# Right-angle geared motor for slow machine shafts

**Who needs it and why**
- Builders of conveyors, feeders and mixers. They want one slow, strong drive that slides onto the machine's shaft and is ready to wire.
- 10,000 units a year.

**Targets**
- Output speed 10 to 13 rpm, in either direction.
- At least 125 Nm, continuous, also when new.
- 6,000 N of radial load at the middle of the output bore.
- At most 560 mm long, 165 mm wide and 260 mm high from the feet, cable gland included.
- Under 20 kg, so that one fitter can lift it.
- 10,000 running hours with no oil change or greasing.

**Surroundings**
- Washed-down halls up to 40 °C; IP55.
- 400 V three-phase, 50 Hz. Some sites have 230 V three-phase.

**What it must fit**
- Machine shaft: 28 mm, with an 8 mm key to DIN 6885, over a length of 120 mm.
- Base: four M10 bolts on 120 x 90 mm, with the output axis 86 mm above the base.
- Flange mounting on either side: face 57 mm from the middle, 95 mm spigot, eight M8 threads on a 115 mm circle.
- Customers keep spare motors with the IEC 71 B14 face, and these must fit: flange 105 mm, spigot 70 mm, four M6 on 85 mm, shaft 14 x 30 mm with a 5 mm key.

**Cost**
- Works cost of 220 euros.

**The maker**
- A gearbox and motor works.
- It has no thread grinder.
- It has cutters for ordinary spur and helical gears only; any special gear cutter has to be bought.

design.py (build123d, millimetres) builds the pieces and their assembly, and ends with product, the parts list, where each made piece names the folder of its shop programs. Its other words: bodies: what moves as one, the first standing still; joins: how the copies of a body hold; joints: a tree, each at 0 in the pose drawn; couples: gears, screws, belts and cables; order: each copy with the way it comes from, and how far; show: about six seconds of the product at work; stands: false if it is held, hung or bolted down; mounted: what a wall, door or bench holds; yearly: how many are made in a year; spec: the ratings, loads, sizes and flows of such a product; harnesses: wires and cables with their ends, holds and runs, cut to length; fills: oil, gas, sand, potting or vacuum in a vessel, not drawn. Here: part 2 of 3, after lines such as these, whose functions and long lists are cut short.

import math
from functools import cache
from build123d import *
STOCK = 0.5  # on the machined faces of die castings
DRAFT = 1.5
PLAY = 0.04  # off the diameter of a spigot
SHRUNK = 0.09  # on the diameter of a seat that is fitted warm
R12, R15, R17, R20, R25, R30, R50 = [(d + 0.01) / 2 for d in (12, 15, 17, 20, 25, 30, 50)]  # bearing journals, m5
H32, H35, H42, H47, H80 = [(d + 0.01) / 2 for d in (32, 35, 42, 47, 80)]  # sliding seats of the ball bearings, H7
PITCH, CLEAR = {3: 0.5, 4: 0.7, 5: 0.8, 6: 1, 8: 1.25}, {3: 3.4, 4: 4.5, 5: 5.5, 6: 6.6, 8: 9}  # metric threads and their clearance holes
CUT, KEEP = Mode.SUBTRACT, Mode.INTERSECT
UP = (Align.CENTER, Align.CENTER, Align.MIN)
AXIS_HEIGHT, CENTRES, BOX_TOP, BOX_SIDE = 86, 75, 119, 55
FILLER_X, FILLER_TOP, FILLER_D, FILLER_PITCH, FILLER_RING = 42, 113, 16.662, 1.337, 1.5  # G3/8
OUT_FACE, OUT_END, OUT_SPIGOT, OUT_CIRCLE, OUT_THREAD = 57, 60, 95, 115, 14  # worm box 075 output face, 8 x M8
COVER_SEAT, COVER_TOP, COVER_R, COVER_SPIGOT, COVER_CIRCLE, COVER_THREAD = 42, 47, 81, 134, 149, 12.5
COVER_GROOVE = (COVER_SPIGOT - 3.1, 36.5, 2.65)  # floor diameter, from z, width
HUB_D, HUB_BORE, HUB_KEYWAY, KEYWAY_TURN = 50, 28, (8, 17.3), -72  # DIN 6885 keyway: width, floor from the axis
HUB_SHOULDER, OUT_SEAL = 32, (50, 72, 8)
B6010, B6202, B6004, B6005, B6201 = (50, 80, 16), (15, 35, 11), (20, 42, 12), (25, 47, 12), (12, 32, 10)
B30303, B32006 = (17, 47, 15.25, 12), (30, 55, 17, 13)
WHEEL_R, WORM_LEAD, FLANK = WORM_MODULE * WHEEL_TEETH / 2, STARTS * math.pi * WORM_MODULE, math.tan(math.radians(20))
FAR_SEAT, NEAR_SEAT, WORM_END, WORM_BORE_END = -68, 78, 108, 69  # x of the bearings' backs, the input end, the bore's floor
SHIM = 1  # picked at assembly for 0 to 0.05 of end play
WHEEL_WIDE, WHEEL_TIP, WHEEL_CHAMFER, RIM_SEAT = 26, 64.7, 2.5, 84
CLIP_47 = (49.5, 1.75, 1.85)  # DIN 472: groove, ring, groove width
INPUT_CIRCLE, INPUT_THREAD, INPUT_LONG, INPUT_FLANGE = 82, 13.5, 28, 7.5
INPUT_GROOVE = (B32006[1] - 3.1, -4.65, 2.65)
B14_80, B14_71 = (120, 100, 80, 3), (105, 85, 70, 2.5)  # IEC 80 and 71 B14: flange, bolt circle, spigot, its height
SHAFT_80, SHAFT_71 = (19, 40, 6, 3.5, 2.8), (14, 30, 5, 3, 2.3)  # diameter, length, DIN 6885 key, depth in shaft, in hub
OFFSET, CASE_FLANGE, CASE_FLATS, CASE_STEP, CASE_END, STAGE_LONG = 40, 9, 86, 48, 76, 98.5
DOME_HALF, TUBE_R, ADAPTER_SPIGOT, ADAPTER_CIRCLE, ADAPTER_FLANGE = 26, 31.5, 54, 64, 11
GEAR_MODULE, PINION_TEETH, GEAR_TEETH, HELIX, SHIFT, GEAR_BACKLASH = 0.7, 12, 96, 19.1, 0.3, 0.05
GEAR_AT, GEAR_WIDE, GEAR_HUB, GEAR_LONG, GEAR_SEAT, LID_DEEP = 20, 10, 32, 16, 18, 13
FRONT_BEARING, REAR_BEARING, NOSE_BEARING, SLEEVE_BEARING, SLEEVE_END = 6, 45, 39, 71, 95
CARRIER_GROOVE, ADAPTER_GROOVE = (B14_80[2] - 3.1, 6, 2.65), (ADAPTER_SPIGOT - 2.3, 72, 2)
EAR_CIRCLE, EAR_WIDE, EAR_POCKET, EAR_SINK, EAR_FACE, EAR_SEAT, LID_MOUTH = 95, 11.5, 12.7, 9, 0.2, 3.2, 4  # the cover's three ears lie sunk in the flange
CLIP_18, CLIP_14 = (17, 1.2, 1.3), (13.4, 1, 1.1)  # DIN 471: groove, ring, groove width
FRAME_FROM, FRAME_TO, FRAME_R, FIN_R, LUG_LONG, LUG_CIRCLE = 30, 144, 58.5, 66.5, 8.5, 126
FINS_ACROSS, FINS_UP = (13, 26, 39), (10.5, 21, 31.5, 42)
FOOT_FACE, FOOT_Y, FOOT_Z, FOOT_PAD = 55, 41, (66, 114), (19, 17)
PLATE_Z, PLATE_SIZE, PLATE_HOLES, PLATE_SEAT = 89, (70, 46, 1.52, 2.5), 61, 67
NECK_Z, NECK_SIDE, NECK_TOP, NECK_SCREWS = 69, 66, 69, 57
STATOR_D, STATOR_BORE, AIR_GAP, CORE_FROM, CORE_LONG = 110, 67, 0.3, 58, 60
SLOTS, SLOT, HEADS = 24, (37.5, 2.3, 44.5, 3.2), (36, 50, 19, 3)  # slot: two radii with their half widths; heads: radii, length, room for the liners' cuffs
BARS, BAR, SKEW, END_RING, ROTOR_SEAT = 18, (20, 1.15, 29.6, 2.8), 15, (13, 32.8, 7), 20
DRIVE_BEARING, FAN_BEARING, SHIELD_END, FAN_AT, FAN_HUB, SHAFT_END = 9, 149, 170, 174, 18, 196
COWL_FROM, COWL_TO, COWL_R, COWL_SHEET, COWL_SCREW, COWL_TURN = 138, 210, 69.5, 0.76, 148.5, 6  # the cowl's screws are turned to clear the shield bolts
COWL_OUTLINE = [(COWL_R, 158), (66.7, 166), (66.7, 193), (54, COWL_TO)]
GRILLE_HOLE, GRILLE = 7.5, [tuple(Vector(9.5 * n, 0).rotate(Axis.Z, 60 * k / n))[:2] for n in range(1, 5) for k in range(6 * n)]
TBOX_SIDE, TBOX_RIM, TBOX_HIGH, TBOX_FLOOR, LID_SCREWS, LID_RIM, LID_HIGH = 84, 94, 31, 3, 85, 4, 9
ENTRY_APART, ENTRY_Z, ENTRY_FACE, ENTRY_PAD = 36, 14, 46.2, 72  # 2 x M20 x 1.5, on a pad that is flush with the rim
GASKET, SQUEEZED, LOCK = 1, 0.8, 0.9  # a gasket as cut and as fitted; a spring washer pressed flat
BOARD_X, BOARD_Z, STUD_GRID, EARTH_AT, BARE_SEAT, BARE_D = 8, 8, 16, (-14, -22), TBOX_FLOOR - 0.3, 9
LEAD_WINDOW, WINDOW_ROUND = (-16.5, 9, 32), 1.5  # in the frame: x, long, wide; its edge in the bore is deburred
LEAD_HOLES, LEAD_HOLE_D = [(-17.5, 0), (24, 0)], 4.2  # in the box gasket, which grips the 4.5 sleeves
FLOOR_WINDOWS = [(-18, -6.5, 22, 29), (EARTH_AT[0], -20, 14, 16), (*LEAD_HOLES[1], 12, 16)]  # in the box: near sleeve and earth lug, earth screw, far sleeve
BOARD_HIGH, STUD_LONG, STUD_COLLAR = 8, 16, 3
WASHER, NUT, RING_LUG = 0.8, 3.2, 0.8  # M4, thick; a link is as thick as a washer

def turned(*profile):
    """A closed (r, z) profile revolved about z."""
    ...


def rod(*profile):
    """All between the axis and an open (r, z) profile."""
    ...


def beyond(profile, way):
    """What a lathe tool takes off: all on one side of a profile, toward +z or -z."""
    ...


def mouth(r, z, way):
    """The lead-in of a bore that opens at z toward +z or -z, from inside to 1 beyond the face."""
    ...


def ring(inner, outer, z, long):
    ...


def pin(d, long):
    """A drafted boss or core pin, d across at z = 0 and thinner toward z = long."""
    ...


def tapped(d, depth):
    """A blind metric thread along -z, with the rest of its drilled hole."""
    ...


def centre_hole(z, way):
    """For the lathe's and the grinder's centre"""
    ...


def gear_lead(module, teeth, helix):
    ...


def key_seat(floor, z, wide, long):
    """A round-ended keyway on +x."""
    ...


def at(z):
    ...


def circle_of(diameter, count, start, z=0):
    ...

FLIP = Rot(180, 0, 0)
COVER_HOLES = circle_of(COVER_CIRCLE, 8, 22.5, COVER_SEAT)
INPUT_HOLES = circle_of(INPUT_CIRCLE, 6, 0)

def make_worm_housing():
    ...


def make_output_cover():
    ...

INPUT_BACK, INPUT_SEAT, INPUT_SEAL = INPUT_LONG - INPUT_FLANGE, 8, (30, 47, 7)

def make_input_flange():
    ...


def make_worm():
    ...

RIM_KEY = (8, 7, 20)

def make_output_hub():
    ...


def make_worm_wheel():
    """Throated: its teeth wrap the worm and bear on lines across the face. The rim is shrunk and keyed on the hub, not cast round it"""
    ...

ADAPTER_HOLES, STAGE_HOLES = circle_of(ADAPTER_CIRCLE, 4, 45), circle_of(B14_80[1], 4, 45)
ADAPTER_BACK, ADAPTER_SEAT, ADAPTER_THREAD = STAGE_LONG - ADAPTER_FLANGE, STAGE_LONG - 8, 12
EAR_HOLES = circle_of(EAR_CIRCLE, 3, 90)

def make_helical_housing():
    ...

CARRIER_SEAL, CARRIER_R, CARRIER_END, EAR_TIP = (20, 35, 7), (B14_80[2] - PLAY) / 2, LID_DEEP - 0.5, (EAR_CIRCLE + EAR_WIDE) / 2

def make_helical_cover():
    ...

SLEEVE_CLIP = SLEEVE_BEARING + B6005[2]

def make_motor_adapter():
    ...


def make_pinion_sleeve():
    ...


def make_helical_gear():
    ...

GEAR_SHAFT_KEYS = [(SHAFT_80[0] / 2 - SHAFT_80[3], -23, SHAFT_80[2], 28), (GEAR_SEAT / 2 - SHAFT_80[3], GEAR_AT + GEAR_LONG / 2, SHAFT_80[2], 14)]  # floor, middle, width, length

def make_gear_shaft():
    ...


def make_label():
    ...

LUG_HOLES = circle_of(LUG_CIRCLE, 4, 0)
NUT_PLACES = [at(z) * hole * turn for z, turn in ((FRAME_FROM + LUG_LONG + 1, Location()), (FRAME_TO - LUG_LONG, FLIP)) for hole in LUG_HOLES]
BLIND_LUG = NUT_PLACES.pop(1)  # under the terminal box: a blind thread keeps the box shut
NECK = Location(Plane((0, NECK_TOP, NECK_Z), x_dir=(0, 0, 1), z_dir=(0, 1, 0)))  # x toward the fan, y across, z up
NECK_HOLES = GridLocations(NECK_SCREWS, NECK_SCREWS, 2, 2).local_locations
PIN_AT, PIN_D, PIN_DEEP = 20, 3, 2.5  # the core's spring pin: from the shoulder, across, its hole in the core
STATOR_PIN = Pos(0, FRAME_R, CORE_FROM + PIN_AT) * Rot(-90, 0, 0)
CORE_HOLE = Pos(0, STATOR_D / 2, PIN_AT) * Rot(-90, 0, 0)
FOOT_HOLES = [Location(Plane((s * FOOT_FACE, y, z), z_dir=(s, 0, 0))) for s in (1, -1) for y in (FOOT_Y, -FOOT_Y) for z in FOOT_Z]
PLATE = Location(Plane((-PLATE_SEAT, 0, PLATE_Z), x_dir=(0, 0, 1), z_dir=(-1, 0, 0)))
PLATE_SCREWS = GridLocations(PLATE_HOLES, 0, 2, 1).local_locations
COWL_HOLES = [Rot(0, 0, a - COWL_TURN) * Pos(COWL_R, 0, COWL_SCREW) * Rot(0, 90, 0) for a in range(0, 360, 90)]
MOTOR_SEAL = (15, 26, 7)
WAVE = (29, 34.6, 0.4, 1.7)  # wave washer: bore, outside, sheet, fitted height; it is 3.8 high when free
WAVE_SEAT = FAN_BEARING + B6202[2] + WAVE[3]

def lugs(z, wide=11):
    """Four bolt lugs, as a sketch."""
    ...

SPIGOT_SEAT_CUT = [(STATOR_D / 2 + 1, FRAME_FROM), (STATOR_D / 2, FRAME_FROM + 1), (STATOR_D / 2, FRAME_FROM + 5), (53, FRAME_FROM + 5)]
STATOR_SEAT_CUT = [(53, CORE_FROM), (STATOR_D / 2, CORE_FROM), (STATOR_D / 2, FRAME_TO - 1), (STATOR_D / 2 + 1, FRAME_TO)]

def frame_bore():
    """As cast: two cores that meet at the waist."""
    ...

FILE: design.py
@cache
def frame_casting():
    first, last = FRAME_FROM - STOCK, FRAME_TO + STOCK
    with BuildPart() as fins:
        with BuildSketch(Plane.XY.offset(first)) as section:
            with Locations(*[(0, s * y) for y in (0, *FINS_ACROSS) for s in (1, -1)]):
                Polygon((35, -1.9), (70, -0.7), (70, 0.7), (35, 1.9), align=None)
            with Locations(*[(s * x, 0) for x in (0, *FINS_UP) for s in (1, -1)]):
                Polygon((1.9, 35), (0.7, 70), (-0.7, 70), (-1.9, 35), align=None)
            mirror(about=Plane.XZ)
            mirror(about=Plane.YZ)
            Circle(FIN_R, mode=KEEP)
            fillet([corner for corner in section.vertices() if math.hypot(corner.X, corner.Y) > FIN_R - 0.1], 0.6)
        extrude(amount=last - first)
        add(rod((FRAME_R - 1, 36), (FIN_R - 2, 39), (FIN_R + 0.4, 52), (FIN_R + 0.4, 126), (FIN_R - 2, 138), (FRAME_R - 1, 142.5)), mode=KEEP)
        with Locations((0, 0, 44), (0, 0, 130)), PolarLocations(LUG_CIRCLE / 2 + 5.9, 4):
            Box(22, 6, 20, mode=CUT)  # the fin gives way to the nut and the bolt's tip
    with BuildPart() as frame:
        add(rod((FRAME_R, first), (FRAME_R, last)))
        add(fins.part)
        with BuildSketch(*[Plane(hole) for hole in FOOT_HOLES]):
            RectangleRounded(*FOOT_PAD, 1)
        extrude(amount=FINS_UP[-1] - FOOT_FACE, taper=-DRAFT)
        with BuildSketch(Plane(PLATE)), Locations(*PLATE_SCREWS):
            Circle(3.5)
        extrude(amount=-10, taper=-3)
        with BuildSketch(Plane(NECK * Pos(0, 0, STOCK))):
            RectangleRounded(NECK_SIDE, NECK_SIDE, 5)
        extrude(amount=-24, taper=-1)
        with BuildPart(mode=CUT):
            with BuildSketch(Plane(NECK * Pos(0, 0, STOCK))):
                Rectangle(NECK_SIDE - 6, NECK_SIDE - 6)
                with Locations(*NECK_HOLES):
                    RectangleRounded(7, 7, 3, mode=CUT)
                with Locations(EARTH_AT):
                    Circle(4.25, mode=CUT)  # boss of the earth terminal, milled bare
            extrude(amount=-20, taper=2)
            add(rod((FRAME_R, first), (FRAME_R, last)), mode=CUT)
        extrude(lugs(first), amount=LUG_LONG + STOCK + 1)
        extrude(lugs(FRAME_TO - LUG_LONG), amount=LUG_LONG + STOCK)
        with BuildSketch(*[Plane(place * Pos(-6, 0, 1.5) * Rot(0, 90, 0)) for place in [*NUT_PLACES, BLIND_LUG]]):
            Rectangle(7.5, 13.6)
        extrude(amount=9.5, taper=DRAFT)
        with Locations(*NUT_PLACES), Locations((5, 0, 0)):
            Box(20, 8.3, 6, align=UP, mode=CUT)  # cheeks hold the nuts by their flats
        add(frame_bore(), mode=CUT)
        with BuildSketch(Plane(NECK * Pos(LEAD_WINDOW[0], 0, -8))):
            RectangleRounded(*LEAD_WINDOW[1:], 3)
        extrude(amount=-15, taper=2, mode=CUT)
        fillet([edge for edge in frame.edges(Select.NEW) if math.hypot((edge @ 0.5).X, (edge @ 0.5).Y) > FRAME_R - 0.1], WINDOW_ROUND)
        with Locations(*FOOT_HOLES):
            add(pin(4.4, -12), mode=CUT)
        add(NECK * Pos(*EARTH_AT, STOCK) * pin(3, -10), mode=CUT)
        with Locations(at(first), at(last) * FLIP), Locations(*LUG_HOLES):
            add(pin(3.8, LUG_LONG - 1), mode=CUT)
    return frame.part


def make_motor_frame():
    with BuildPart() as frame:
        add(frame_casting())
        add(turned((100, FRAME_FROM), *SPIGOT_SEAT_CUT, *STATOR_SEAT_CUT, (100, FRAME_TO)), mode=KEEP)
        split(bisect_by=Plane(NECK), keep=Keep.BOTTOM)
        with Locations(*NUT_PLACES):
            Hole(CLEAR[5] / 2, LUG_LONG + 1)
        with Locations(at(FRAME_FROM) * LUG_HOLES[1] * FLIP):
            add(tapped(5, 9.5), mode=CUT)
        with Locations(*FOOT_HOLES):
            add(tapped(6, 10), mode=CUT)
        with Locations(PLATE), Locations(*PLATE_SCREWS):
            add(tapped(3, 6.5), mode=CUT)
        with Locations(NECK), Locations(*NECK_HOLES, EARTH_AT):
            add(tapped(4, 10), mode=CUT)
        with Locations(STATOR_PIN):
            Hole(PIN_D / 2, 5)
    return frame.part


SHIELD_R = (STATOR_D - PLAY) / 2
FLANGE_FACE_CUT = [(11, -B14_71[3]), (B14_71[2] / 2 - 0.4, -B14_71[3]), (B14_71[2] / 2, -2.1), (B14_71[2] / 2, 0), (54, 0)]
FLANGE_SPIGOT_CUT = [(50, FRAME_FROM + 4), (SHIELD_R - 0.5, FRAME_FROM + 4), (SHIELD_R, FRAME_FROM + 3.5), (SHIELD_R, FRAME_FROM), (70, FRAME_FROM)]
FLANGE_BORE_CUT = [(H35, 21), (H35, DRIVE_BEARING), (MOTOR_SEAL[1] / 2, DRIVE_BEARING), *mouth(MOTOR_SEAL[1] / 2, -B14_71[3], -1)]


@cache
def flange_shield_casting():
    seat = FRAME_FROM + STOCK
    with BuildPart() as shield:
        add(turned((12.4, -3), (35.4, -3), (35.5, -STOCK), (B14_71[0] / 2, -STOCK), (56, 20.5), (FRAME_R - 0.3, 21.5), (FRAME_R, seat), (55.5, seat), (55.4, seat + 4),
                   (52, seat + 4), (51.6, 21), (48.8, 4.5), (34, 4.5), (33, 2), (22, 2), (21.5, 20), (17.2, 20), (16.9, DRIVE_BEARING + STOCK), (12.7, DRIVE_BEARING + STOCK)))
        extrude(lugs(seat), amount=-LUG_LONG, taper=DRAFT)
        with BuildSketch(Plane.XY.offset(1)), PolarLocations(B14_71[1] / 2, 4, 45):
            Circle(7)
            with Locations((-8, 0)):
                Rectangle(31, 4)
        extrude(amount=16, taper=2)  # thread bosses and ribs
        with Locations((0, 0, -STOCK)), PolarLocations(B14_71[1] / 2, 4, 45):
            add(pin(4.4, 12), mode=CUT)
    return shield.part


def make_flange_shield():
    with BuildPart() as shield:
        add(flange_shield_casting())
        add([beyond(FLANGE_FACE_CUT, -1), beyond(FLANGE_SPIGOT_CUT, 1), rod(*FLANGE_BORE_CUT)], mode=CUT)
        with Locations((0, 0, FRAME_FROM)), Locations(*LUG_HOLES):
            Hole(CLEAR[5] / 2, LUG_LONG)
        with Locations(FLIP), PolarLocations(B14_71[1] / 2, 4, 45):
            add(tapped(6, 12), mode=CUT)
    return shield.part


REAR_SPIGOT_CUT = [(50, FRAME_TO - 4), (SHIELD_R - 0.5, FRAME_TO - 4), (SHIELD_R, FRAME_TO - 3.5), (SHIELD_R, FRAME_TO), (70, FRAME_TO)]
REAR_BORE_CUT = [(H35, FAN_BEARING - 2), (H35, WAVE_SEAT), (MOTOR_SEAL[1] / 2, WAVE_SEAT), (MOTOR_SEAL[1] / 2, SHIELD_END + 1)]
COWL_SEAT = COWL_R - COWL_SHEET - 0.05
SEAL_MOUTH = 1.6  # a cast lead-in


@cache
def rear_shield_casting():
    seat, back = FRAME_TO - STOCK, FRAME_TO + LUG_LONG
    with BuildPart() as shield:
        add(turned((52, seat - 4), (55.4, seat - 4), (55.5, seat), (FRAME_R, seat), (FRAME_R - 0.4, back), (54, back + 2), (22, back + 5), (21.5, 164), (17, 165), (16.8, SHIELD_END),
                   (13.6, SHIELD_END), (12.4, SHIELD_END - SEAL_MOUTH), (12.7, WAVE_SEAT - STOCK), (16.9, WAVE_SEAT - STOCK), (17.2, FAN_BEARING - 1), (21, FAN_BEARING - 1), (21.3, back + 1.5), (51.6, back - 1.5)))
        with BuildSketch(Plane.XY.offset(seat)):
            Circle(COWL_SEAT)
            Circle(56, mode=CUT)
            with BuildSketch(mode=KEEP), PolarLocations(LUG_CIRCLE / 2, 4, -COWL_TURN / 2):
                Rectangle(20, 19)
        extrude(amount=back - seat + STOCK, taper=1)
    return shield.part


def make_rear_shield():
    with BuildPart() as shield:
        add(rear_shield_casting())
        add([beyond(REAR_SPIGOT_CUT, -1), rod(*REAR_BORE_CUT)], mode=CUT)
        with Locations((0, 0, FRAME_TO)), Locations(*LUG_HOLES):
            Hole(CLEAR[5] / 2, LUG_LONG + 2)
        with Locations(*COWL_HOLES):
            add(tapped(4, 9.5), mode=CUT)
    return shield.part


@cache
def slots(count=SLOTS, size=SLOT):
    """Pear-shaped slots, which leave teeth of even width."""
    near, small, far, large = size
    with BuildSketch() as sketch, PolarLocations(0, count):
        with Locations((near, 0)):
            Circle(small)
        with Locations((far, 0)):
            Circle(large)
        Polygon((near, -small), (far, -large), (far, large), (near, small), align=None)
    return sketch.sketch


def stator_stack(outside):
    with BuildPart() as core:
        with BuildSketch():
            Circle(outside / 2)
            Circle(STATOR_BORE / 2, mode=CUT)
            add(slots(), mode=CUT)
            with PolarLocations(STATOR_BORE / 2, SLOTS):
                Rectangle(6, 2.2, mode=CUT)  # the wire goes in here
        extrude(amount=CORE_LONG)
    return core.part


def make_stator_core():
    """Shrunk in up to the frame's shoulder, then drilled through the frame's hole and pinned against turning and sliding"""
    r = PIN_D / 2
    with BuildPart() as core:
        add(stator_stack(STATOR_D + SHRUNK))
        with Locations(CORE_HOLE):
            add(turned((0, 1), (r, 1), (r, -PIN_DEEP), (0, -PIN_DEEP - 0.36 * r)), mode=CUT)
    return core.part


def make_winding():
    """All three phases with their slot liners and wedges, as the room that they fill"""
    inner, outer, long, cuff = HEADS
    with BuildPart() as winding:
        with BuildSketch(Plane.XZ), Locations(*[((inner + outer) / 2, z) for z in (-long / 2 - cuff, CORE_LONG + long / 2 + cuff)]):
            RectangleRounded(outer - inner, long, 5)
        revolve(axis=Axis.Z)
        with BuildSketch(Plane.XY.offset(CORE_LONG / 2)):
            add(slots())
        extrude(amount=CORE_LONG / 2 + cuff + 6, both=True)
    return winding.part


@cache
def bars():
    """The skewed bars of the cage."""
    bar = Solid.extrude_linear_with_rotation(slots(1, BAR).face(), (0, 0, 0), (0, 0, CORE_LONG), SKEW)
    return [Rot(0, 0, 360 * k / BARS) * bar for k in range(BARS)]


def make_rotor_core():
    """Its outside is ground before the cage is cast in, not afterwards on the shaft's journals"""
    with BuildPart() as core:
        add(ring(ROTOR_SEAT, STATOR_BORE - 2 * AIR_GAP, 0, CORE_LONG))
        add(bars(), mode=CUT)
    return core.part


def end_rings():
    inner, outer, long = END_RING
    return [turned((inner, z), (outer, z), (outer - 0.4, z + way * long), (inner + 0.6, z + way * long)) for z, way in ((0, -1), (CORE_LONG, 1))]


def make_rotor_cage():
    """Cast into the core."""
    with BuildPart() as cage:
        add(end_rings())
        add(bars())
    return cage.part


END_R, CORE_R = SHAFT_71[0] / 2, (ROTOR_SEAT + 0.045) / 2
MOTOR_SHAFT_PROFILE = [(END_R - 0.5, -SHAFT_71[1]), (END_R, 0.5 - SHAFT_71[1]), (END_R, -1), (R15, 0), (R15, DRIVE_BEARING + B6202[2]), (9.5, DRIVE_BEARING + B6202[2]),
                       (9.5, CORE_FROM - 2), (CORE_R, CORE_FROM), (CORE_R, CORE_FROM + CORE_LONG), (11, CORE_FROM + CORE_LONG), (11, CORE_FROM + CORE_LONG + 4),
                       (9.5, CORE_FROM + CORE_LONG + 8), (9.5, FAN_BEARING), (R15, FAN_BEARING), (R15, FAN_AT), (END_R, FAN_AT), (END_R, SHAFT_END - 0.5), (END_R - 0.5, SHAFT_END)]
MOTOR_KEY = (SHAFT_71[0] / 2 - SHAFT_71[3], -SHAFT_71[1] / 2, SHAFT_71[2], 20)
FAN_FLAT, FAN_TIGHT, FAN_GRIP = 6, 0.08, 9.5  # the fan is pressed on by the straight part of its bore


def make_motor_shaft():
    with BuildPart() as shaft:
        add(rod(*MOTOR_SHAFT_PROFILE))
        add([key_seat(*MOTOR_KEY), ring(CLIP_14[0], 20, FAN_AT + FAN_HUB, CLIP_14[2]), centre_hole(-SHAFT_71[1], 1), centre_hole(SHAFT_END, -1)], mode=CUT)
        with Locations((FAN_FLAT, 0, FAN_AT)):
            Box(5, 20, 30, align=(Align.MIN, Align.CENTER, Align.MIN), mode=CUT)
    return shaft.part


def make_fan():
    """Seven radial blades on a back plate"""
    with BuildPart() as fan:
        add(rod((56, 0), (55.9, 2), (10.3, 2), (10, FAN_HUB - 0.15)))
        with BuildSketch(Plane.XY.offset(2)), PolarLocations(32, 7):
            Rectangle(46, 2.2)
        extrude(amount=22, taper=1)
        add(rod((14, FAN_HUB - 0.15), (26, 24)), mode=CUT)  # a little short of the circlip
        with BuildSketch():
            Circle(END_R - FAN_TIGHT / 2)
            split(bisect_by=Plane.YZ.offset(FAN_FLAT - FAN_TIGHT / 2), keep=Keep.BOTTOM)
        extrude(amount=FAN_GRIP, mode=CUT)
        add(rod((END_R + 0.4, FAN_GRIP), (END_R + 0.6, FAN_HUB)), mode=CUT)
        add(rod((END_R + 0.3, 0), (END_R - 1.3, 1.6)), mode=CUT)
    return fan.part


def cowl_form(inset, start=COWL_FROM):
    """All inside the cowl's outer face, or inside a face that lies inset within it."""
    with BuildPart() as form:
        with BuildSketch(Plane.XZ) as section:
            Polygon((COWL_R, 0), *COWL_OUTLINE, *[(-r, z) for r, z in COWL_OUTLINE[::-1]], (-COWL_R, 0), align=None)
            fillet(section.vertices().filter_by_position(Axis.Y, 1, 300), 8)
            if inset:
                offset(amount=-inset)
            with Locations((0, start)):
                Rectangle(100, 100, align=Align.MIN, mode=KEEP)
        revolve(axis=Axis.Z)
    return form.part


def make_fan_cowl():
    with BuildPart() as cowl:
        add(cowl_form(0))
        add(cowl_form(COWL_SHEET), mode=CUT)
        with Locations(*COWL_HOLES):
            Hole(CLEAR[4] / 2, 3)
        with Locations(*[(x, y, COWL_TO) for x, y in GRILLE]):
            Hole(GRILLE_HOLE / 2, 2)
    return cowl.part


def make_rating_plate():
    with BuildPart() as plate:
        with BuildSketch():
            RectangleRounded(*PLATE_SIZE[:2], PLATE_SIZE[3])
            with Locations(*PLATE_SCREWS):
                Circle(CLEAR[3] / 2, mode=CUT)
        extrude(amount=PLATE_SIZE[2])
    return plate.part


LID_HOLES = GridLocations(LID_SCREWS, LID_SCREWS, 2, 2).local_locations
BOARD_HOLES = [Pos(BOARD_X, s * STUD_GRID / 2, BOARD_Z) for s in (1, -1)]
ENTRIES = [Location(Plane((s * ENTRY_APART / 2, -ENTRY_FACE, ENTRY_Z), x_dir=(1, 0, 0), z_dir=(0, -1, 0))) for s in (-1, 1)]
TBOX_INSIDE = (TBOX_SIDE - 4.5, 6)  # at the rim: side, corner radius


def entry_pins():
    return [entry * at(1) * pin(17.5, -9) for entry in ENTRIES]


@cache
def terminal_box_casting():
    with BuildPart() as box:
        with BuildSketch():
            RectangleRounded(TBOX_SIDE, TBOX_SIDE, 8)
        extrude(amount=TBOX_HIGH, taper=-DRAFT)
        with BuildSketch(Plane.XY.offset(TBOX_HIGH)):
            RectangleRounded(TBOX_RIM, TBOX_RIM, 4.5)
        extrude(amount=-3.5, taper=2)
        with BuildSketch(Plane.XY.offset(TBOX_HIGH - 3.5)), Locations(*[Pos(hole.position * 0.96) for hole in LID_HOLES]):
            RectangleRounded(12, 12, 4.2)
        extrude(amount=-4, taper=2)
        with BuildSketch(Plane.XY.offset(TBOX_HIGH)), Locations((0, 5 - TBOX_RIM / 2)):
            RectangleRounded(ENTRY_PAD, 10, 2)
        extrude(amount=-TBOX_HIGH, taper=1)
        with BuildSketch(Plane.XY.offset(TBOX_HIGH)):
            RectangleRounded(TBOX_INSIDE[0], TBOX_INSIDE[0], TBOX_INSIDE[1])
        extrude(amount=TBOX_FLOOR - TBOX_HIGH, taper=DRAFT, mode=CUT)
        with Locations(*[Pos(0, 0, -BOARD_Z) * hole for hole in BOARD_HOLES]):
            add(pin(10, BOARD_Z))
        with BuildSketch() as windows:
            for x, y, long, wide in FLOOR_WINDOWS:
                with Locations((x, y)):
                    Rectangle(long, wide)
            fillet(windows.vertices(), 3)
        extrude(amount=TBOX_FLOOR, taper=-3, mode=CUT)
        fillet(box.edges(Select.LAST).group_by(Axis.Z)[-1], WINDOW_ROUND)
        add(entry_pins(), mode=CUT)
    return box.part


def make_terminal_box():
    with BuildPart() as box:
        add(terminal_box_casting())
        with Locations(*NECK_HOLES):
            Hole(CLEAR[4] / 2, TBOX_FLOOR)
            add(rod((BARE_D / 2, BARE_SEAT), (BARE_D / 2, TBOX_FLOOR)), mode=CUT)
        with Locations(*[Pos(0, 0, TBOX_HIGH) * hole for hole in LID_HOLES], *BOARD_HOLES):
            Hole(2, 9)
        with Locations(*ENTRIES):
            Cylinder(13, 2, align=UP, mode=CUT)
            Hole(10, 8)
    return box.part


def make_terminal_lid():
    with BuildPart() as lid:
        with BuildSketch():
            RectangleRounded(TBOX_RIM, TBOX_RIM, 4.5)
        extrude(amount=LID_RIM, taper=2)
        for inset, start, end, taper, mode in [(0, LID_RIM, LID_HIGH, 25, Mode.ADD), (4.5, 0, LID_HIGH - 2.5, 12, CUT)]:
            with BuildPart(mode=mode) as crown:  # the crown, then its hollow
                with BuildSketch(Plane.XY.offset(start)) as outline:
                    Rectangle(TBOX_RIM - 4 - 2 * inset, TBOX_RIM - 4 - 2 * inset)
                    chamfer(outline.vertices(), 12 - inset)
                extrude(amount=end - start, taper=taper)
                fillet(crown.edges() - crown.faces().sort_by(Axis.Z)[0].edges(), 2.5)
        with Locations(*LID_HOLES):
            add(rod((2.25, 0), (2.45, LID_RIM)), mode=CUT)
    return lid.part


def gasket(side, corner, holes, window=None):
    with BuildPart() as flat:
        with BuildSketch():
            RectangleRounded(side, side, corner)
            if window:
                RectangleRounded(window[0], window[0], window[1], mode=CUT)
            for d, places in holes:
                with Locations(*places):
                    Circle(d / 2, mode=CUT)
        extrude(amount=GASKET)
    return flat.part


LID_GASKET = (TBOX_RIM, 4.5, [(CLEAR[4], LID_HOLES)], TBOX_INSIDE)
BOX_GASKET = (NECK_SIDE, 5, [(CLEAR[4], NECK_HOLES), (LEAD_HOLE_D, [Pos(hole) for hole in LEAD_HOLES]), (BARE_D + 1, [Pos(EARTH_AT)])])


def make_lid_gasket():
    return gasket(*LID_GASKET)


def make_box_gasket():
    """A full sheet: it is the leads' grommet, and keeps what is dropped in the box out of the winding"""
    return gasket(*BOX_GASKET)


# ---------------------------------------------------------------- bought parts

@cache
def make_ball_ring(size, outer):
    """The balls are a ridge on the outer ring, which runs in the inner ring's groove"""
    r, big, wide = size[0] / 2, size[1] / 2, size[2]
    land, ball, edge = r + 0.32 * (big - r), 0.12 * (big - r), big if outer else r
    race = [(land, wide), (land, wide / 2 + ball), (land - ball, wide / 2), (land, wide / 2 - ball), (land, 0)]
    lead = edge + (-0.3 if outer else 0.3)
    return turned((lead, 0), (edge, 0.3), (edge, wide - 0.3), (lead, wide), *[(x + 0.04 * outer, z) for x, z in race])


def make_taper_ring(size, outer):
    """The cup, or the cone with its rollers; the cup's back lies on z = 0."""
    d, big, wide, cup = size
    race = lambda z: big / 2 - 4.8 + 0.27 * z
    if outer:
        return turned((race(0), 0), (big / 2 - 0.7, 0), (big / 2, 0.7), (big / 2, cup), (race(cup), cup))
    return turned((d / 2, 0), (d / 2 + 2.5, 0), (d / 2 + 2.5, 1.5), (race(1.5) - 0.05, 1.5), (race(cup) - 0.05, cup), (d / 2 + 5, cup + 1), (d / 2 + 5, wide), (d / 2 + 0.7, wide), (d / 2, wide - 0.7))


@cache
def make_lip_seal(size):
    """The air side lies on z = 0."""
    r, big, w = size[0] / 2, size[1] / 2, size[2]
    return turned((r + 1.2, 0), (big - 0.4, 0), (big, 0.6), (big, w - 0.6), (big - 0.4, w), (big - 1.4, w), (big - 1.4, 2), (r + 2.4, 2), (r + 2.4, w - 0.5), (r + 1.4, w - 0.5), (r, 0.72 * w), (r + 1.2, 2))


def make_end_cap():
    r = B30303[1] / 2
    return turned((0, 0), (r - 0.4, 0), (r, 0.6), (r, 7), (r - 2, 7), (r - 2, 2), (0, 2))


def make_o_ring(bore, cord):
    return Solid.make_torus((bore + cord) / 2, cord / 2)


def make_circlip(clip, band):
    """band: the ring's width, outward from a shaft's groove, or inward (negative) from a bore's."""
    r = clip[0] / 2
    with BuildPart() as part:
        with BuildSketch():
            Circle(max(r, r + band))
            Circle(min(r, r + band), mode=CUT)
            with Locations((0, -r)):
                Rectangle(1.6 * abs(band), 3 * abs(band), mode=CUT)
        extrude(amount=clip[1])
    return part.part


def make_wave_washer(inner, outer, sheet, high):
    turns = [math.radians(a) for a in range(0, 360, 10)]
    rims = [Edge.make_spline([(d / 2 * math.cos(a), d / 2 * math.sin(a), (high - sheet) / 2 * (1 + math.cos(3 * a))) for a in turns], periodic=True) for d in (inner, outer)]
    return extrude(Face.make_surface_from_curves(*rims), amount=sheet, dir=(0, 0, 1))


@cache
def make_spring_washer():
    with BuildPart() as washer:
        add(ring(4.6, 7.6, 0, LOCK))
        with Locations(Location((3.8, 0, LOCK / 2), (30, 0, 0))):
            Box(3.8, 0.28, 4 * LOCK, mode=CUT)
    return washer.part


def make_spring_pin(d, long, wall):
    r = d / 2
    with BuildPart() as part:
        add(turned((r - wall, 0), (r - wall / 2, 0), (r, -wall), (r, wall - long), (r - wall / 2, -long), (r - wall, -long)))
        with Locations((0, -r, -long / 2)):
            Box(0.6 * wall, d, long, mode=CUT)
    return part.part


def make_key(wide, high, long):
    with BuildPart() as key:
        with BuildSketch():
            SlotOverall(long, wide)
        extrude(amount=high)
    return key.part


@cache
def make_screw(d, long, head):
    """ISO 4762 socket, ISO 4017 hexagon, ISO 10642 countersunk or ISO 7045 pan head screw, or a stud."""
    with BuildPart() as screw:
        add(rod((0.4 * d, -long), (d / 2, 0.1 * d - long), (d / 2, 0)))
        if head == "socket":
            r = {4: 3.5, 5: 4.25, 6: 5, 8: 6.5}[d]
            add(rod((r, 0), (r, 0.9 * d), (r - 0.1 * d, d)))
            with BuildSketch(Plane.XY.offset(d)):
                RegularPolygon({4: 3, 5: 4, 6: 5, 8: 6}[d] / 2, 6, major_radius=False)
            extrude(amount=-0.55 * d, mode=CUT)
        elif head == "hexagon":
            add(hexagon(10, 4))
        elif head == "countersunk":
            add(rod((d / 2, -0.62 * d), (1.12 * d, 0)))
            with BuildSketch():
                RegularPolygon(1.25, 6, major_radius=False)
            extrude(amount=-0.45 * d, mode=CUT)
        elif head == "pan":
            r, high = {3: (2.8, 2.4), 4: (4, 3.1)}[d]
            add(rod((r, 0), (r, 0.45 * high), (0.6 * r, high)))
            with Locations((0, 0, high)), PolarLocations(0, 2, 0, 180):
                Box(r, 0.25 * d, high, mode=CUT)
    return screw.part


@cache
def hexagon(flats, high):
    with BuildPart() as part:
        with BuildSketch():
            RegularPolygon(flats / 2, 6, major_radius=False, rotation=30)
        extrude(amount=high)
        add(rod((flats / 2, 0), (0.6 * flats, 0.07 * flats), (0.6 * flats, high - 0.07 * flats), (flats / 2, high)), mode=KEEP)
    return part.part


@cache
def make_nut(d, flats, high):
    return hexagon(flats, high) - rod((d / 2, 0), (d / 2, high))


def make_filler_plug():
    with BuildPart() as plug:
        add(rod((FILLER_D / 2 - 1, -12), (FILLER_D / 2, -11), (FILLER_D / 2, 0), (11, 0), (11, 2.5), (10.5, 3)))
        with BuildSketch(Plane.XY.offset(3)):
            RegularPolygon(4, 6, major_radius=False)
        extrude(amount=-7.5, mode=CUT)
    return plug.part


def make_cable_gland():
    with BuildPart() as gland:
        add(rod((10, -8), (10, 0), (12, 0), (12, 2), (10.5, 2), (10.5, 10), (12, 10), (12, 23), (11.3, 25.5), (9.5, 27)))
        with Locations(Location((0, 0, 1.5), 30)):
            add(hexagon(24.5, 5))
        with Locations(Location((0, 0, 10), 30)):
            add(hexagon(24.5, 11))
        Hole(6.5, 30)
    return gland.part


def make_blanking_plug():
    with BuildPart() as plug:
        add(rod((10, -7), (10, 0), (12.5, 0), (12.5, 3.2), (11.7, 4)))
        with Locations(Location((0, 0, 4), 60)):
            Box(14, 2, 5, mode=CUT)
    return plug.part


STUDS = dict(zip(("U1", "V1", "W1", "W2", "U2", "V2"), GridLocations(STUD_GRID, STUD_GRID, 2, 3).local_locations))  # IEC 60034-8: three straight links make the delta


def make_terminal_board():
    """Six M4 brass studs, each with a collar on which its lead's ring lug lies"""
    with BuildPart() as board:
        with BuildSketch():
            RectangleRounded(2 * STUD_GRID, 3 * STUD_GRID, 3)
        extrude(amount=BOARD_HIGH)
        with Locations(at(BOARD_HIGH)), GridLocations(0, STUD_GRID, 1, 2):
            CounterBoreHole(CLEAR[4] / 2, 4.3, 4)  # sunk screws keep 4 from all that is live
        with Locations(at(BOARD_HIGH)), Locations(*STUDS.values()):
            Cylinder(2, STUD_LONG, align=UP)
        with BuildSketch(Plane.XY.offset(BOARD_HIGH)), Locations(*STUDS.values()):
            RegularPolygon(3.5, 6, major_radius=False, rotation=30)
        extrude(amount=STUD_COLLAR)
        chamfer(board.edges().group_by(Axis.Z)[-1], 0.4)
    return board.part


def make_terminal_link():
    with BuildPart() as link:
        with BuildSketch():
            SlotCenterToCenter(STUD_GRID, 9, rotation=90)
            with GridLocations(0, STUD_GRID, 1, 2):
                Circle(CLEAR[4] / 2, mode=CUT)
        extrude(amount=WASHER)
    return link.part


@cache
def make_washer():
    return ring(4.3, 9, 0, WASHER)


# ---------------------------------------------------------------- assembly

def along(x, z):
    return Location(Plane((x, 0, z), x_dir=(0, 1, 0), z_dir=(1, 0, 0)))


def on_seat(floor, z):
    """Where a key lies in its shaft."""
    return Location(Plane((floor, 0, z), x_dir=(0, 0, 1), z_dir=(1, 0, 0)))


WORM_Z = AXIS_HEIGHT + CENTRES
MOTOR_Z, STAGE_X = WORM_Z - OFFSET, AXIS_HEIGHT + INPUT_LONG
MOTOR_X = STAGE_X + STAGE_LONG
BOX = Location(Plane((0, 0, AXIS_HEIGHT), x_dir=(1, 0, 0), z_dir=(0, -1, 0)))
WHEEL = BOX * Rot(0, 0, KEYWAY_TURN)
WORM, INPUT, STAGE = along(0, WORM_Z), along(AXIS_HEIGHT, WORM_Z), along(STAGE_X, WORM_Z)
ADAPTER, MOTOR = along(STAGE_X, MOTOR_Z), along(MOTOR_X, MOTOR_Z)
SLEEVE, ROTOR = [place * Rot(0, 0, 180 / PINION_TEETH - 90) for place in (ADAPTER, MOTOR)]
TBOX = MOTOR * NECK * at(SQUEEZED)
LID = TBOX * at(TBOX_HIGH + SQUEEZED)
EARTH = MOTOR * NECK * Pos(EARTH_AT)
BOARD = TBOX * Pos(BOARD_X, 0, BOARD_Z)
# On each stud: the lead's lug, washer, nut; then links or the supply's lug, washer, spring washer, nut. It leaves the works in star, with the third link on the second
LUG_Z = BOARD_HIGH + STUD_COLLAR
LINK_Z = LUG_Z + RING_LUG + WASHER + NUT
LINKS = [BOARD * Pos(STUD_GRID / 2, side * STUD_GRID / 2, LINK_Z + k * WASHER) for k, side in enumerate((-1, 1, 1))]
LOWER_SEATS = [BOARD * stud * at(LUG_Z + RING_LUG) for stud in STUDS.values()]
UPPER_SEATS = [BOARD * stud * at(LINK_Z + layers * WASHER) for stud, layers in zip(STUDS.values(), (0, 0, 0, 1, 3, 3))]
# Spring washers lock these screws and nuts. The earth terminal is in the frame itself; the box is bonded to it through four bare spot faces
LOCKED = [*[TBOX * at(BARE_SEAT) * hole for hole in NECK_HOLES], EARTH * at(2 * WASHER), *[LID * at(LID_RIM) * hole for hole in LID_HOLES], *[seat * at(WASHER) for seat in UPPER_SEATS]]
FILLER = Pos(FILLER_X, 0, AXIS_HEIGHT + FILLER_TOP)
LUG_GRIP = 2 * LUG_LONG + STOCK
FACET = (CASE_FLATS / 2 + 18) / 2

if __name__ == "__main__":
    assembly = Compound(children=[
        BOX * make_worm_housing(),  # Worm housing-1
        BOX * make_output_cover(),  # Output cover-1
        BOX * at(COVER_GROOVE[1] + COVER_GROOVE[2] / 2) * make_o_ring(130, 2),  # Cover O-ring-1

        *[BOX * at(COVER_TOP - COVER_SEAT) * hole * make_screw(8, 16, "socket") for hole in COVER_HOLES],  # Cover screw
        WHEEL * make_output_hub(),  # Output hub-1
        WHEEL * make_worm_wheel(),  # Worm wheel-1
        WHEEL * on_seat(RIM_SEAT / 2 - 4, 0) * make_key(*RIM_KEY),  # Wheel key-1
        *[BOX * side * at(HUB_SHOULDER) * make_ball_ring(B6010, False) for side in (Location(), FLIP)],  # Output bearing inner ring
        *[BOX * side * at(HUB_SHOULDER) * make_ball_ring(B6010, True) for side in (Location(), FLIP)],  # Output bearing outer ring
        *[BOX * side * at(OUT_END - 2) * FLIP * make_lip_seal(OUT_SEAL) for side in (Location(), FLIP)],  # Output seal
        WORM * make_worm(),  # Worm-1
        WORM * at(FAR_SEAT) * make_taper_ring(B30303, False),  # Far bearing inner ring-1
        WORM * at(FAR_SEAT) * make_taper_ring(B30303, True),  # Far bearing outer ring-1
        WORM * at(NEAR_SEAT) * FLIP * make_taper_ring(B32006, False),  # Input bearing inner ring-1
        WORM * at(NEAR_SEAT) * FLIP * make_taper_ring(B32006, True),  # Input bearing outer ring-1
        *[place * make_circlip(CLIP_47, -4.4) for place in (WORM * at(FAR_SEAT - CLIP_47[1]), ADAPTER * at(SLEEVE_CLIP))],  # Bore circlip
        WORM * at(1 - AXIS_HEIGHT) * make_end_cap(),  # End cap-1
        WORM * ring(45, B32006[1] - 0.1, NEAR_SEAT, SHIM),  # Shim-1
        INPUT * make_input_flange(),  # Input flange-1
        INPUT * at(INPUT_GROOVE[1] + INPUT_GROOVE[2] / 2) * make_o_ring(51.5, 2),  # Input O-ring-1
        INPUT * at(9) * FLIP * make_lip_seal(INPUT_SEAL),  # Input seal-1
        *[INPUT * at(INPUT_SEAT) * hole * make_screw(6, 20, "socket") for hole in INPUT_HOLES],  # Input flange screw
        FILLER * ring(17, 22, 0, FILLER_RING),  # Filler seal-1
        FILLER * at(FILLER_RING) * make_filler_plug(),  # Filler plug-1
        STAGE * make_helical_housing(),  # Helical housing-1
        *[STAGE * hole * FLIP * make_screw(6, 16, "hexagon") for hole in circle_of(B14_80[1], 4, 45, -INPUT_FLANGE)],  # Stage screw
        STAGE * make_helical_cover(),  # Helical cover-1
        *[STAGE * at(EAR_FACE) * hole * FLIP * make_screw(4, 10, "countersunk") for hole in EAR_HOLES],  # Helical cover screw
        STAGE * at(CARRIER_GROOVE[1] + CARRIER_GROOVE[2] / 2) * make_o_ring(76, 2),  # Helical cover O-ring-1
        STAGE * at(-B14_80[3]) * make_lip_seal(CARRIER_SEAL),  # Gear shaft seal-1
        STAGE * make_gear_shaft(),  # Gear shaft-1
        STAGE * at(GEAR_AT) * make_helical_gear(),  # Helical gear-1
        STAGE * on_seat(*GEAR_SHAFT_KEYS[0][:2]) * make_key(6, 6, GEAR_SHAFT_KEYS[0][3]),  # Worm key-1
        STAGE * on_seat(*GEAR_SHAFT_KEYS[1][:2]) * make_key(6, 6, GEAR_SHAFT_KEYS[1][3]),  # Gear key-1
        STAGE * at(GEAR_AT + GEAR_LONG) * make_circlip(CLIP_18, 2.4),  # Gear circlip-1
        STAGE * at(FRONT_BEARING) * make_ball_ring(B6004, False),  # Bearing 6004 inner ring-1
        STAGE * at(FRONT_BEARING) * make_ball_ring(B6004, True),  # Bearing 6004 outer ring-1
        STAGE * at(REAR_BEARING) * make_ball_ring(B6202, False),  # Bearing 6202 inner ring-1
        STAGE * at(REAR_BEARING) * make_ball_ring(B6202, True),  # Bearing 6202 outer ring-1
        STAGE * Location(Plane((-FACET, FACET, 27.5), x_dir=(0, 0, 1), z_dir=(-1, 1, 0))) * make_label(),  # Label-1
        ADAPTER * make_motor_adapter(),  # Motor adapter-1
        ADAPTER * at(ADAPTER_GROOVE[1] + ADAPTER_GROOVE[2] / 2) * make_o_ring(51.5, 1.5),  # Adapter O-ring-1
        *[ADAPTER * at(ADAPTER_SEAT) * hole * make_screw(5, 25, "socket") for hole in ADAPTER_HOLES],  # Adapter screw
        SLEEVE * make_pinion_sleeve(),  # Pinion sleeve-1
        ADAPTER * at(NOSE_BEARING) * make_ball_ring(B6201, False),  # Bearing 6201 inner ring-1
        ADAPTER * at(NOSE_BEARING) * make_ball_ring(B6201, True),  # Bearing 6201 outer ring-1
        ADAPTER * at(SLEEVE_BEARING) * make_ball_ring(B6005, False),  # Bearing 6005 inner ring-1
        ADAPTER * at(SLEEVE_BEARING) * make_ball_ring(B6005, True),  # Bearing 6005 outer ring-1
        ADAPTER * at(SLEEVE_END - 0.5) * FLIP * make_lip_seal((25, 47, 7)),  # Sleeve seal-1
        *[MOTOR * hole * FLIP * make_screw(6, 28, None) for hole in circle_of(B14_71[1], 4, 45, -17)],  # Motor stud
        *[MOTOR * hole * FLIP * make_nut(6, 10, 5.2) for hole in circle_of(B14_71[1], 4, 45, -ADAPTER_FLANGE)],  # Motor nut
        MOTOR * make_motor_frame(),  # Motor frame-1
        MOTOR * make_flange_shield(),  # Flange shield-1
        MOTOR * make_rear_shield(),  # Rear shield-1
        *[MOTOR * place * at(-LUG_GRIP) * FLIP * make_screw(5, 25, "socket") for place in NUT_PLACES],  # Shield bolt
        *[MOTOR * place * Rot(0, 0, 30) * make_nut(5, 8, 4.7) for place in NUT_PLACES],  # Shield nut
        MOTOR * BLIND_LUG * at(-LUG_GRIP) * FLIP * make_screw(5, 16, "socket"),  # Shield screw-1
        MOTOR * at(CORE_FROM) * make_stator_core(),  # Stator core-1
        MOTOR * STATOR_PIN * at(0.5) * make_spring_pin(PIN_D, 6, 0.6),  # Stator pin-1
        MOTOR * at(CORE_FROM) * make_winding(),  # Stator winding-1
        ROTOR * make_motor_shaft(),  # Motor shaft-1
        ROTOR * on_seat(*MOTOR_KEY[:2]) * make_key(5, 5, MOTOR_KEY[3]),  # Motor key-1
        ROTOR * at(CORE_FROM) * make_rotor_core(),  # Rotor core-1
        ROTOR * at(CORE_FROM) * make_rotor_cage(),  # Rotor cage-1
        *[MOTOR * at(z) * make_ball_ring(B6202, False) for z in (DRIVE_BEARING, FAN_BEARING)],  # Motor bearing inner ring
        *[MOTOR * at(z) * make_ball_ring(B6202, True) for z in (DRIVE_BEARING, FAN_BEARING)],  # Motor bearing outer ring
        MOTOR * at(FAN_BEARING + B6202[2]) * make_wave_washer(*WAVE),  # Wave washer-1
        *[MOTOR * place * make_lip_seal(MOTOR_SEAL) for place in (at(-2), at(SHIELD_END) * FLIP)],  # Motor seal
        ROTOR * at(FAN_AT) * make_fan(),  # Fan-1
        ROTOR * at(FAN_AT + FAN_HUB) * Rot(0, 0, 90) * make_circlip(CLIP_14, 2.1),  # Fan circlip-1
        MOTOR * make_fan_cowl(),  # Fan cowl-1
        *[MOTOR * hole * make_screw(4, 8, "pan") for hole in COWL_HOLES],  # Cowl screw
        MOTOR * PLATE * make_rating_plate(),  # Rating plate-1
        *[MOTOR * PLATE * at(PLATE_SIZE[2]) * hole * make_screw(3, 6, "pan") for hole in PLATE_SCREWS],  # Plate screw
        TBOX * at(-(GASKET + SQUEEZED) / 2) * make_box_gasket(),  # Box gasket-1
        TBOX * make_terminal_box(),  # Terminal box-1
        *[place * at(LOCK) * make_screw(4, 12, "pan") for place in LOCKED[:4]],  # Box screw
        BOARD * make_terminal_board(),  # Terminal board-1
        *[TBOX * at(4) * hole * make_screw(4, 12, "pan") for hole in BOARD_HOLES],  # Board screw
        *[place * make_washer() for place in (*LOWER_SEATS, BOARD * STUDS["V2"] * at(LINK_Z), *UPPER_SEATS)],  # Terminal washer
        *[place * at(WASHER) * make_nut(4, 7, NUT) for place in (*LOWER_SEATS, *[seat * at(LOCK) for seat in UPPER_SEATS])],  # Terminal nut
        *[place * make_terminal_link() for place in LINKS],  # Terminal link
        *[EARTH * at(z) * make_washer() for z in (0, WASHER)],  # Earth washer
        LOCKED[4] * at(LOCK) * make_screw(4, 10, "pan"),  # Earth screw-1
        TBOX * ENTRIES[0] * make_cable_gland(),  # Cable gland-1
        TBOX * ENTRIES[1] * make_blanking_plug(),  # Blanking plug-1
        LID * at(-(GASKET + SQUEEZED) / 2) * make_lid_gasket(),  # Lid gasket-1
        LID * make_terminal_lid(),  # Terminal lid-1
        *[place * at(LOCK) * make_screw(4, 12, "pan") for place in LOCKED[5:9]],  # Lid screw
        *[place * make_spring_washer() for place in LOCKED],  # Spring washer
    ])

BLUE, SILVER, STEEL = "#0b4aa8 paint", "aluminium", "ground steel"
A380, CASE_STEEL = "aluminium A380", "case-hardening steel 20MnCr5"
MADE = {
    "Worm housing": (A380, BLUE), "Output cover": (A380, BLUE), "Input flange": (A380, BLUE), "Worm": ("nitriding steel 31CrMoV9", STEEL),
    "Worm wheel": ("bronze CuSn12", "bronze"), "Output hub": ("cast iron GJL-300", STEEL),
    "Helical housing": (A380, SILVER), "Helical cover": (A380, SILVER), "Motor adapter": (A380, SILVER), "Label": ("polyester film", "#d5dbe4 plastic"),
    "Pinion sleeve": (CASE_STEEL, STEEL), "Helical gear": (CASE_STEEL, STEEL), "Gear shaft": ("steel C45", STEEL),
    "Motor frame": (A380, BLUE), "Flange shield": (A380, BLUE), "Rear shield": (A380, BLUE), "Motor shaft": ("steel C45", STEEL),
    "Stator core": ("electrical steel M400-50A", "steel"), "Stator winding": ("copper winding", "copper"),
    "Rotor core": ("electrical steel M400-50A", "steel"), "Rotor cage": (A380, SILVER), "Fan": ("PA6-GF30", "black plastic"),
    "Fan cowl": ("steel DC01", BLUE), "Rating plate": ("aluminium 5052-H32", SILVER), "Terminal box": (A380, BLUE), "Terminal lid": (A380, BLUE),
    "Box gasket": ("rubber NBR", "black rubber"), "Lid gasket": ("rubber NBR", "black rubber")}
BEARINGS = {"Output bearing": "BEARING 6010", "Bearing 6004": "BEARING 6004", "Bearing 6202": "BEARING 6202", "Bearing 6201": "BEARING 6201", "Bearing 6005": "BEARING 6005"}  # open, in oil, with C3 clearance
NAMED_BEARINGS = {"Motor bearing": "deep groove ball bearing 6202-2RS C3, 15 x 35 x 11, greased for life",
                  "Far bearing": "taper roller bearing 30303, 17 x 47 x 15.25", "Input bearing": "taper roller bearing 32006, 30 x 55 x 17"}
STANDARD = {  # those without a spring washer are set with thread-locking compound
    "Cover screw": "ISO4762 M8x16", "Input flange screw": "ISO4762 M6x20", "Stage screw": "ISO4017 M6x16", "Adapter screw": "ISO4762 M5x25", "Helical cover screw": "ISO10642 M4x10",
    "Motor stud": "ROD M6x28", "Motor nut": "ISO4032 M6", "Shield bolt": "ISO4762 M5x25", "Shield nut": "ISO4032 M5", "Shield screw": "ISO4762 M5x16", "Cowl screw": "ISO7045 M4x8",
    "Plate screw": "ISO7045 M3x6", "Box screw": "ISO7045 M4x12", "Board screw": "ISO7045 M4x12", "Earth screw": "ISO7045 M4x10", "Earth washer": "ISO7089 M4", "Lid screw": "ISO7045 M4x12",
    "Cover O-ring": "ORING 130x2", "Input O-ring": "ORING 51.5x2", "Helical cover O-ring": "ORING 76x2", "Adapter O-ring": "ORING 51.5x1.5"}
RUBBER, KEY, CLIP = ("rubber NBR", "black rubber"), ("steel C45", "bright steel"), ("spring steel", "blackened steel")
UNITS = {
    "Output seal": ("rotary shaft seal 50 x 72 x 8, type A, FKM", "rubber FKM", "#5a2a24 rubber"),
    "Input seal": ("rotary shaft seal 30 x 47 x 7, type A, nbr", *RUBBER), "Gear shaft seal": ("rotary shaft seal 20 x 35 x 7, type A, nbr", *RUBBER),
    "Sleeve seal": ("rotary shaft seal 25 x 47 x 7, type A, nbr", *RUBBER), "Motor seal": ("rotary shaft seal 15 x 26 x 7, type A, nbr", *RUBBER),
    "End cap": ("rubber-covered sealing cap 47 x 7", *RUBBER), "Filler seal": ("flat sealing ring G3/8, 17 x 22 x 1.5, black fibre", "vulcanised fibre", "black plastic"),
    "Filler plug": ("screw plug DIN908 G3/8, steel, hexagon socket 8", "mild steel S235", "brass"),
    "Wheel key": ("parallel key DIN6885 A 8 x 7 x 20", *KEY), "Worm key": ("parallel key DIN6885 A 6 x 6 x 28", *KEY),
    "Gear key": ("parallel key DIN6885 A 6 x 6 x 14", *KEY), "Motor key": ("parallel key DIN6885 A 5 x 5 x 20", *KEY),
    "Bore circlip": ("bore circlip DIN 472 47 x 1.75", *CLIP), "Gear circlip": ("shaft circlip DIN 471 18 x 1.2", *CLIP), "Fan circlip": ("shaft circlip DIN 471 14 x 1", *CLIP),
    "Shim": ("shim ring 45 x 55 x 1, steel, DIN 988", *KEY), "Wave washer": ("wave spring washer for bearing 6202, 34.6 x 29 x 0.4, 60 N", *CLIP),
    "Stator pin": ("slotted spring pin ISO 8752 3 x 6, heavy duty, 6.32 kN", *CLIP), "Spring washer": ("spring lock washer M4, DIN 127 B, 4.1 x 7.6 x 0.9", "spring steel", "zinc steel"),
    "Cable gland": ("cable gland M20 x 1.5, cable 7 to 13 mm, nylon, IP68", "PA6", "black plastic"), "Blanking plug": ("blanking plug M20 x 1.5, nylon, IP68", "PA6", "black plastic"),
    "Terminal board": ("motor terminal board, 6 brass studs M4, 500 V 10 A", "bakelite", "#e8e0c8 plastic"),
    "Terminal link": ("star-delta link for a terminal board, M4, 16 centres, 9 x 0.8", "brass C260", "brass")}
pieces = {name: {"folder": name.lower().replace(" ", "_"), "material": material, "finish": finish} for name, (material, finish) in MADE.items()}
pieces |= {name: {"bought": size} if size.startswith("ORING") else {"bought": size, "finish": "#d9cf9a steel" if name in ("Cover screw", "Stage screw") else "zinc steel"} for name, size in STANDARD.items()}
pieces |= {name: {"bought": size, "material": material, "finish": finish} for name, (size, material, finish) in UNITS.items()}
pieces |= {"Terminal nut": {"bought": "ISO4032 M4", "material": "brass C360", "finish": "brass"}, "Terminal washer": {"bought": "ISO7089 M4", "material": "brass C260", "finish": "brass"}}
for part in ("inner ring", "outer ring"):
    pieces |= {f"{name} {part}": {"bought": size} for name, size in BEARINGS.items()}
    pieces |= {f"{name} {part}": {"bought": size, "material": "bearing steel 100Cr6", "finish": STEEL} for name, size in NAMED_BEARINGS.items()}
for name, d, pitch, long in [("Filler plug", FILLER_D, FILLER_PITCH, 12), ("Cable gland", 20, 1.5, 8), ("Blanking plug", 20, 1.5, 7)]:
    pieces[name]["threads"] = [{"male": True, "d": d, "pitch": pitch, "from": [0, 0, 0], "to": [0, 0, -long]}]
pieces["Terminal board"]["threads"] = [{"male": True, "d": 4, "pitch": PITCH[4], "from": list((stud * at(LUG_Z)).position), "to": list((stud * at(BOARD_HIGH + STUD_LONG)).position)} for stud in STUDS.values()]
for name in ("Bore circlip", "Gear circlip", "Fan circlip", "Wave washer", "Stator pin"):
    pieces[name]["flexible"] = True


def copies(name, count):
    return [f"{name}-{k + 1}" for k in range(count)]


def bearing(name, k=1):
    return [f"{name} inner ring-{k}", f"{name} outer ring-{k}"]


def put(what, way=None, travel=40, **words):
    return {"put": [what] if isinstance(what, str) else what, **({"from": way, "travel": travel} if way else {}), **words}


def built(name, steps, way, travel, **words):
    return [{"group": name, "steps": steps}, put("@" + name, way, travel, **words)]


def outward(place):
    """The way from the shaft to a bolt circle's hole."""
    return Vector(0, place.position.X, place.position.Y).normalized()


def radially(names, holes):
    return [put(name, list(outward(hole)), 20) for name, hole in zip(names, holes)]


def sideways(names, holes, x):
    """Screws or nuts that come in from the side, then along their thread."""
    return [put(name, path=[[x, 0, 0], list(outward(hole) * 40)]) for name, hole in zip(names, holes)]


RIGHT, LEFT, FRONT, BACK, ABOVE = [1, 0, 0], [-1, 0, 0], [0, -1, 0], [0, 1, 0], [0, 0, 1]
WORM_BOX_ORDER = [
    put("Worm housing-1"),
    *built("wheel", [put("Output hub-1"), put("Wheel key-1", list(Plane(WHEEL).x_dir), 15), put("Worm wheel-1", FRONT, 80),
                     put(bearing("Output bearing", 1), FRONT, 35), put(bearing("Output bearing", 2), BACK, 35)], FRONT, 125),
    *built("cover", [put("Output cover-1"), put("Cover O-ring-1", BACK, 12)], FRONT, 35), put(copies("Cover screw", 8), FRONT, 35),
    *built("worm", [put("Worm-1"), put(bearing("Input bearing"), RIGHT, 55)], RIGHT, 165, lead=WORM_LEAD, at=[0, 0, WORM_Z]),  # the cups go in by themselves
    put(bearing("Far bearing"), LEFT), put("Bore circlip-1", LEFT, 25), put("Shim-1", RIGHT),
    *built("input", [put("Input flange-1"), put("Input O-ring-1", LEFT, 10), put("Input seal-1", RIGHT, 30)], RIGHT, 35),
    put(copies("Input flange screw", 6), RIGHT, 45), put("End cap-1", LEFT, 15),
    put("Output seal-1", FRONT, 15), put("Output seal-2", BACK, 15), put("Filler seal-1", ABOVE, 10), put("Filler plug-1", ABOVE, 20)]  # the oil goes in before the plug
HELICAL_ORDER = [
    put("Helical housing-1"),
    *built("adapter", [put("Motor adapter-1"),
                       *built("sleeve", [put("Pinion sleeve-1"), put(bearing("Bearing 6201"), LEFT), put(bearing("Bearing 6005"), RIGHT, 30)], RIGHT, 80),
                       put("Bore circlip-2", RIGHT, 20), put("Sleeve seal-1", RIGHT, 15), put("Adapter O-ring-1", LEFT, 55)], RIGHT, 60),
    put(copies("Adapter screw", 4), RIGHT, 35),
    *built("gear", [put("Gear shaft-1"), put("Gear key-1", BACK, 15), put("Helical gear-1", RIGHT, 35), put("Gear circlip-1", RIGHT, 22),
                    put(bearing("Bearing 6202", 1), RIGHT, 15)], LEFT, 60, lead=-gear_lead(GEAR_MODULE, GEAR_TEETH, HELIX), at=[STAGE_X, 0, WORM_Z]),
    put(bearing("Bearing 6004"), LEFT, 62),
    *built("helical cover", [put("Helical cover-1"), put("Helical cover O-ring-1", RIGHT, 18)], LEFT, 62),  # filled for life before the cover goes on, with no plugs
    put(copies("Helical cover screw", 3), LEFT, 15), put("Gear shaft seal-1", LEFT, 48), put("Worm key-1", BACK, 60), put("Label-1", [0, -1, 1], 40)]
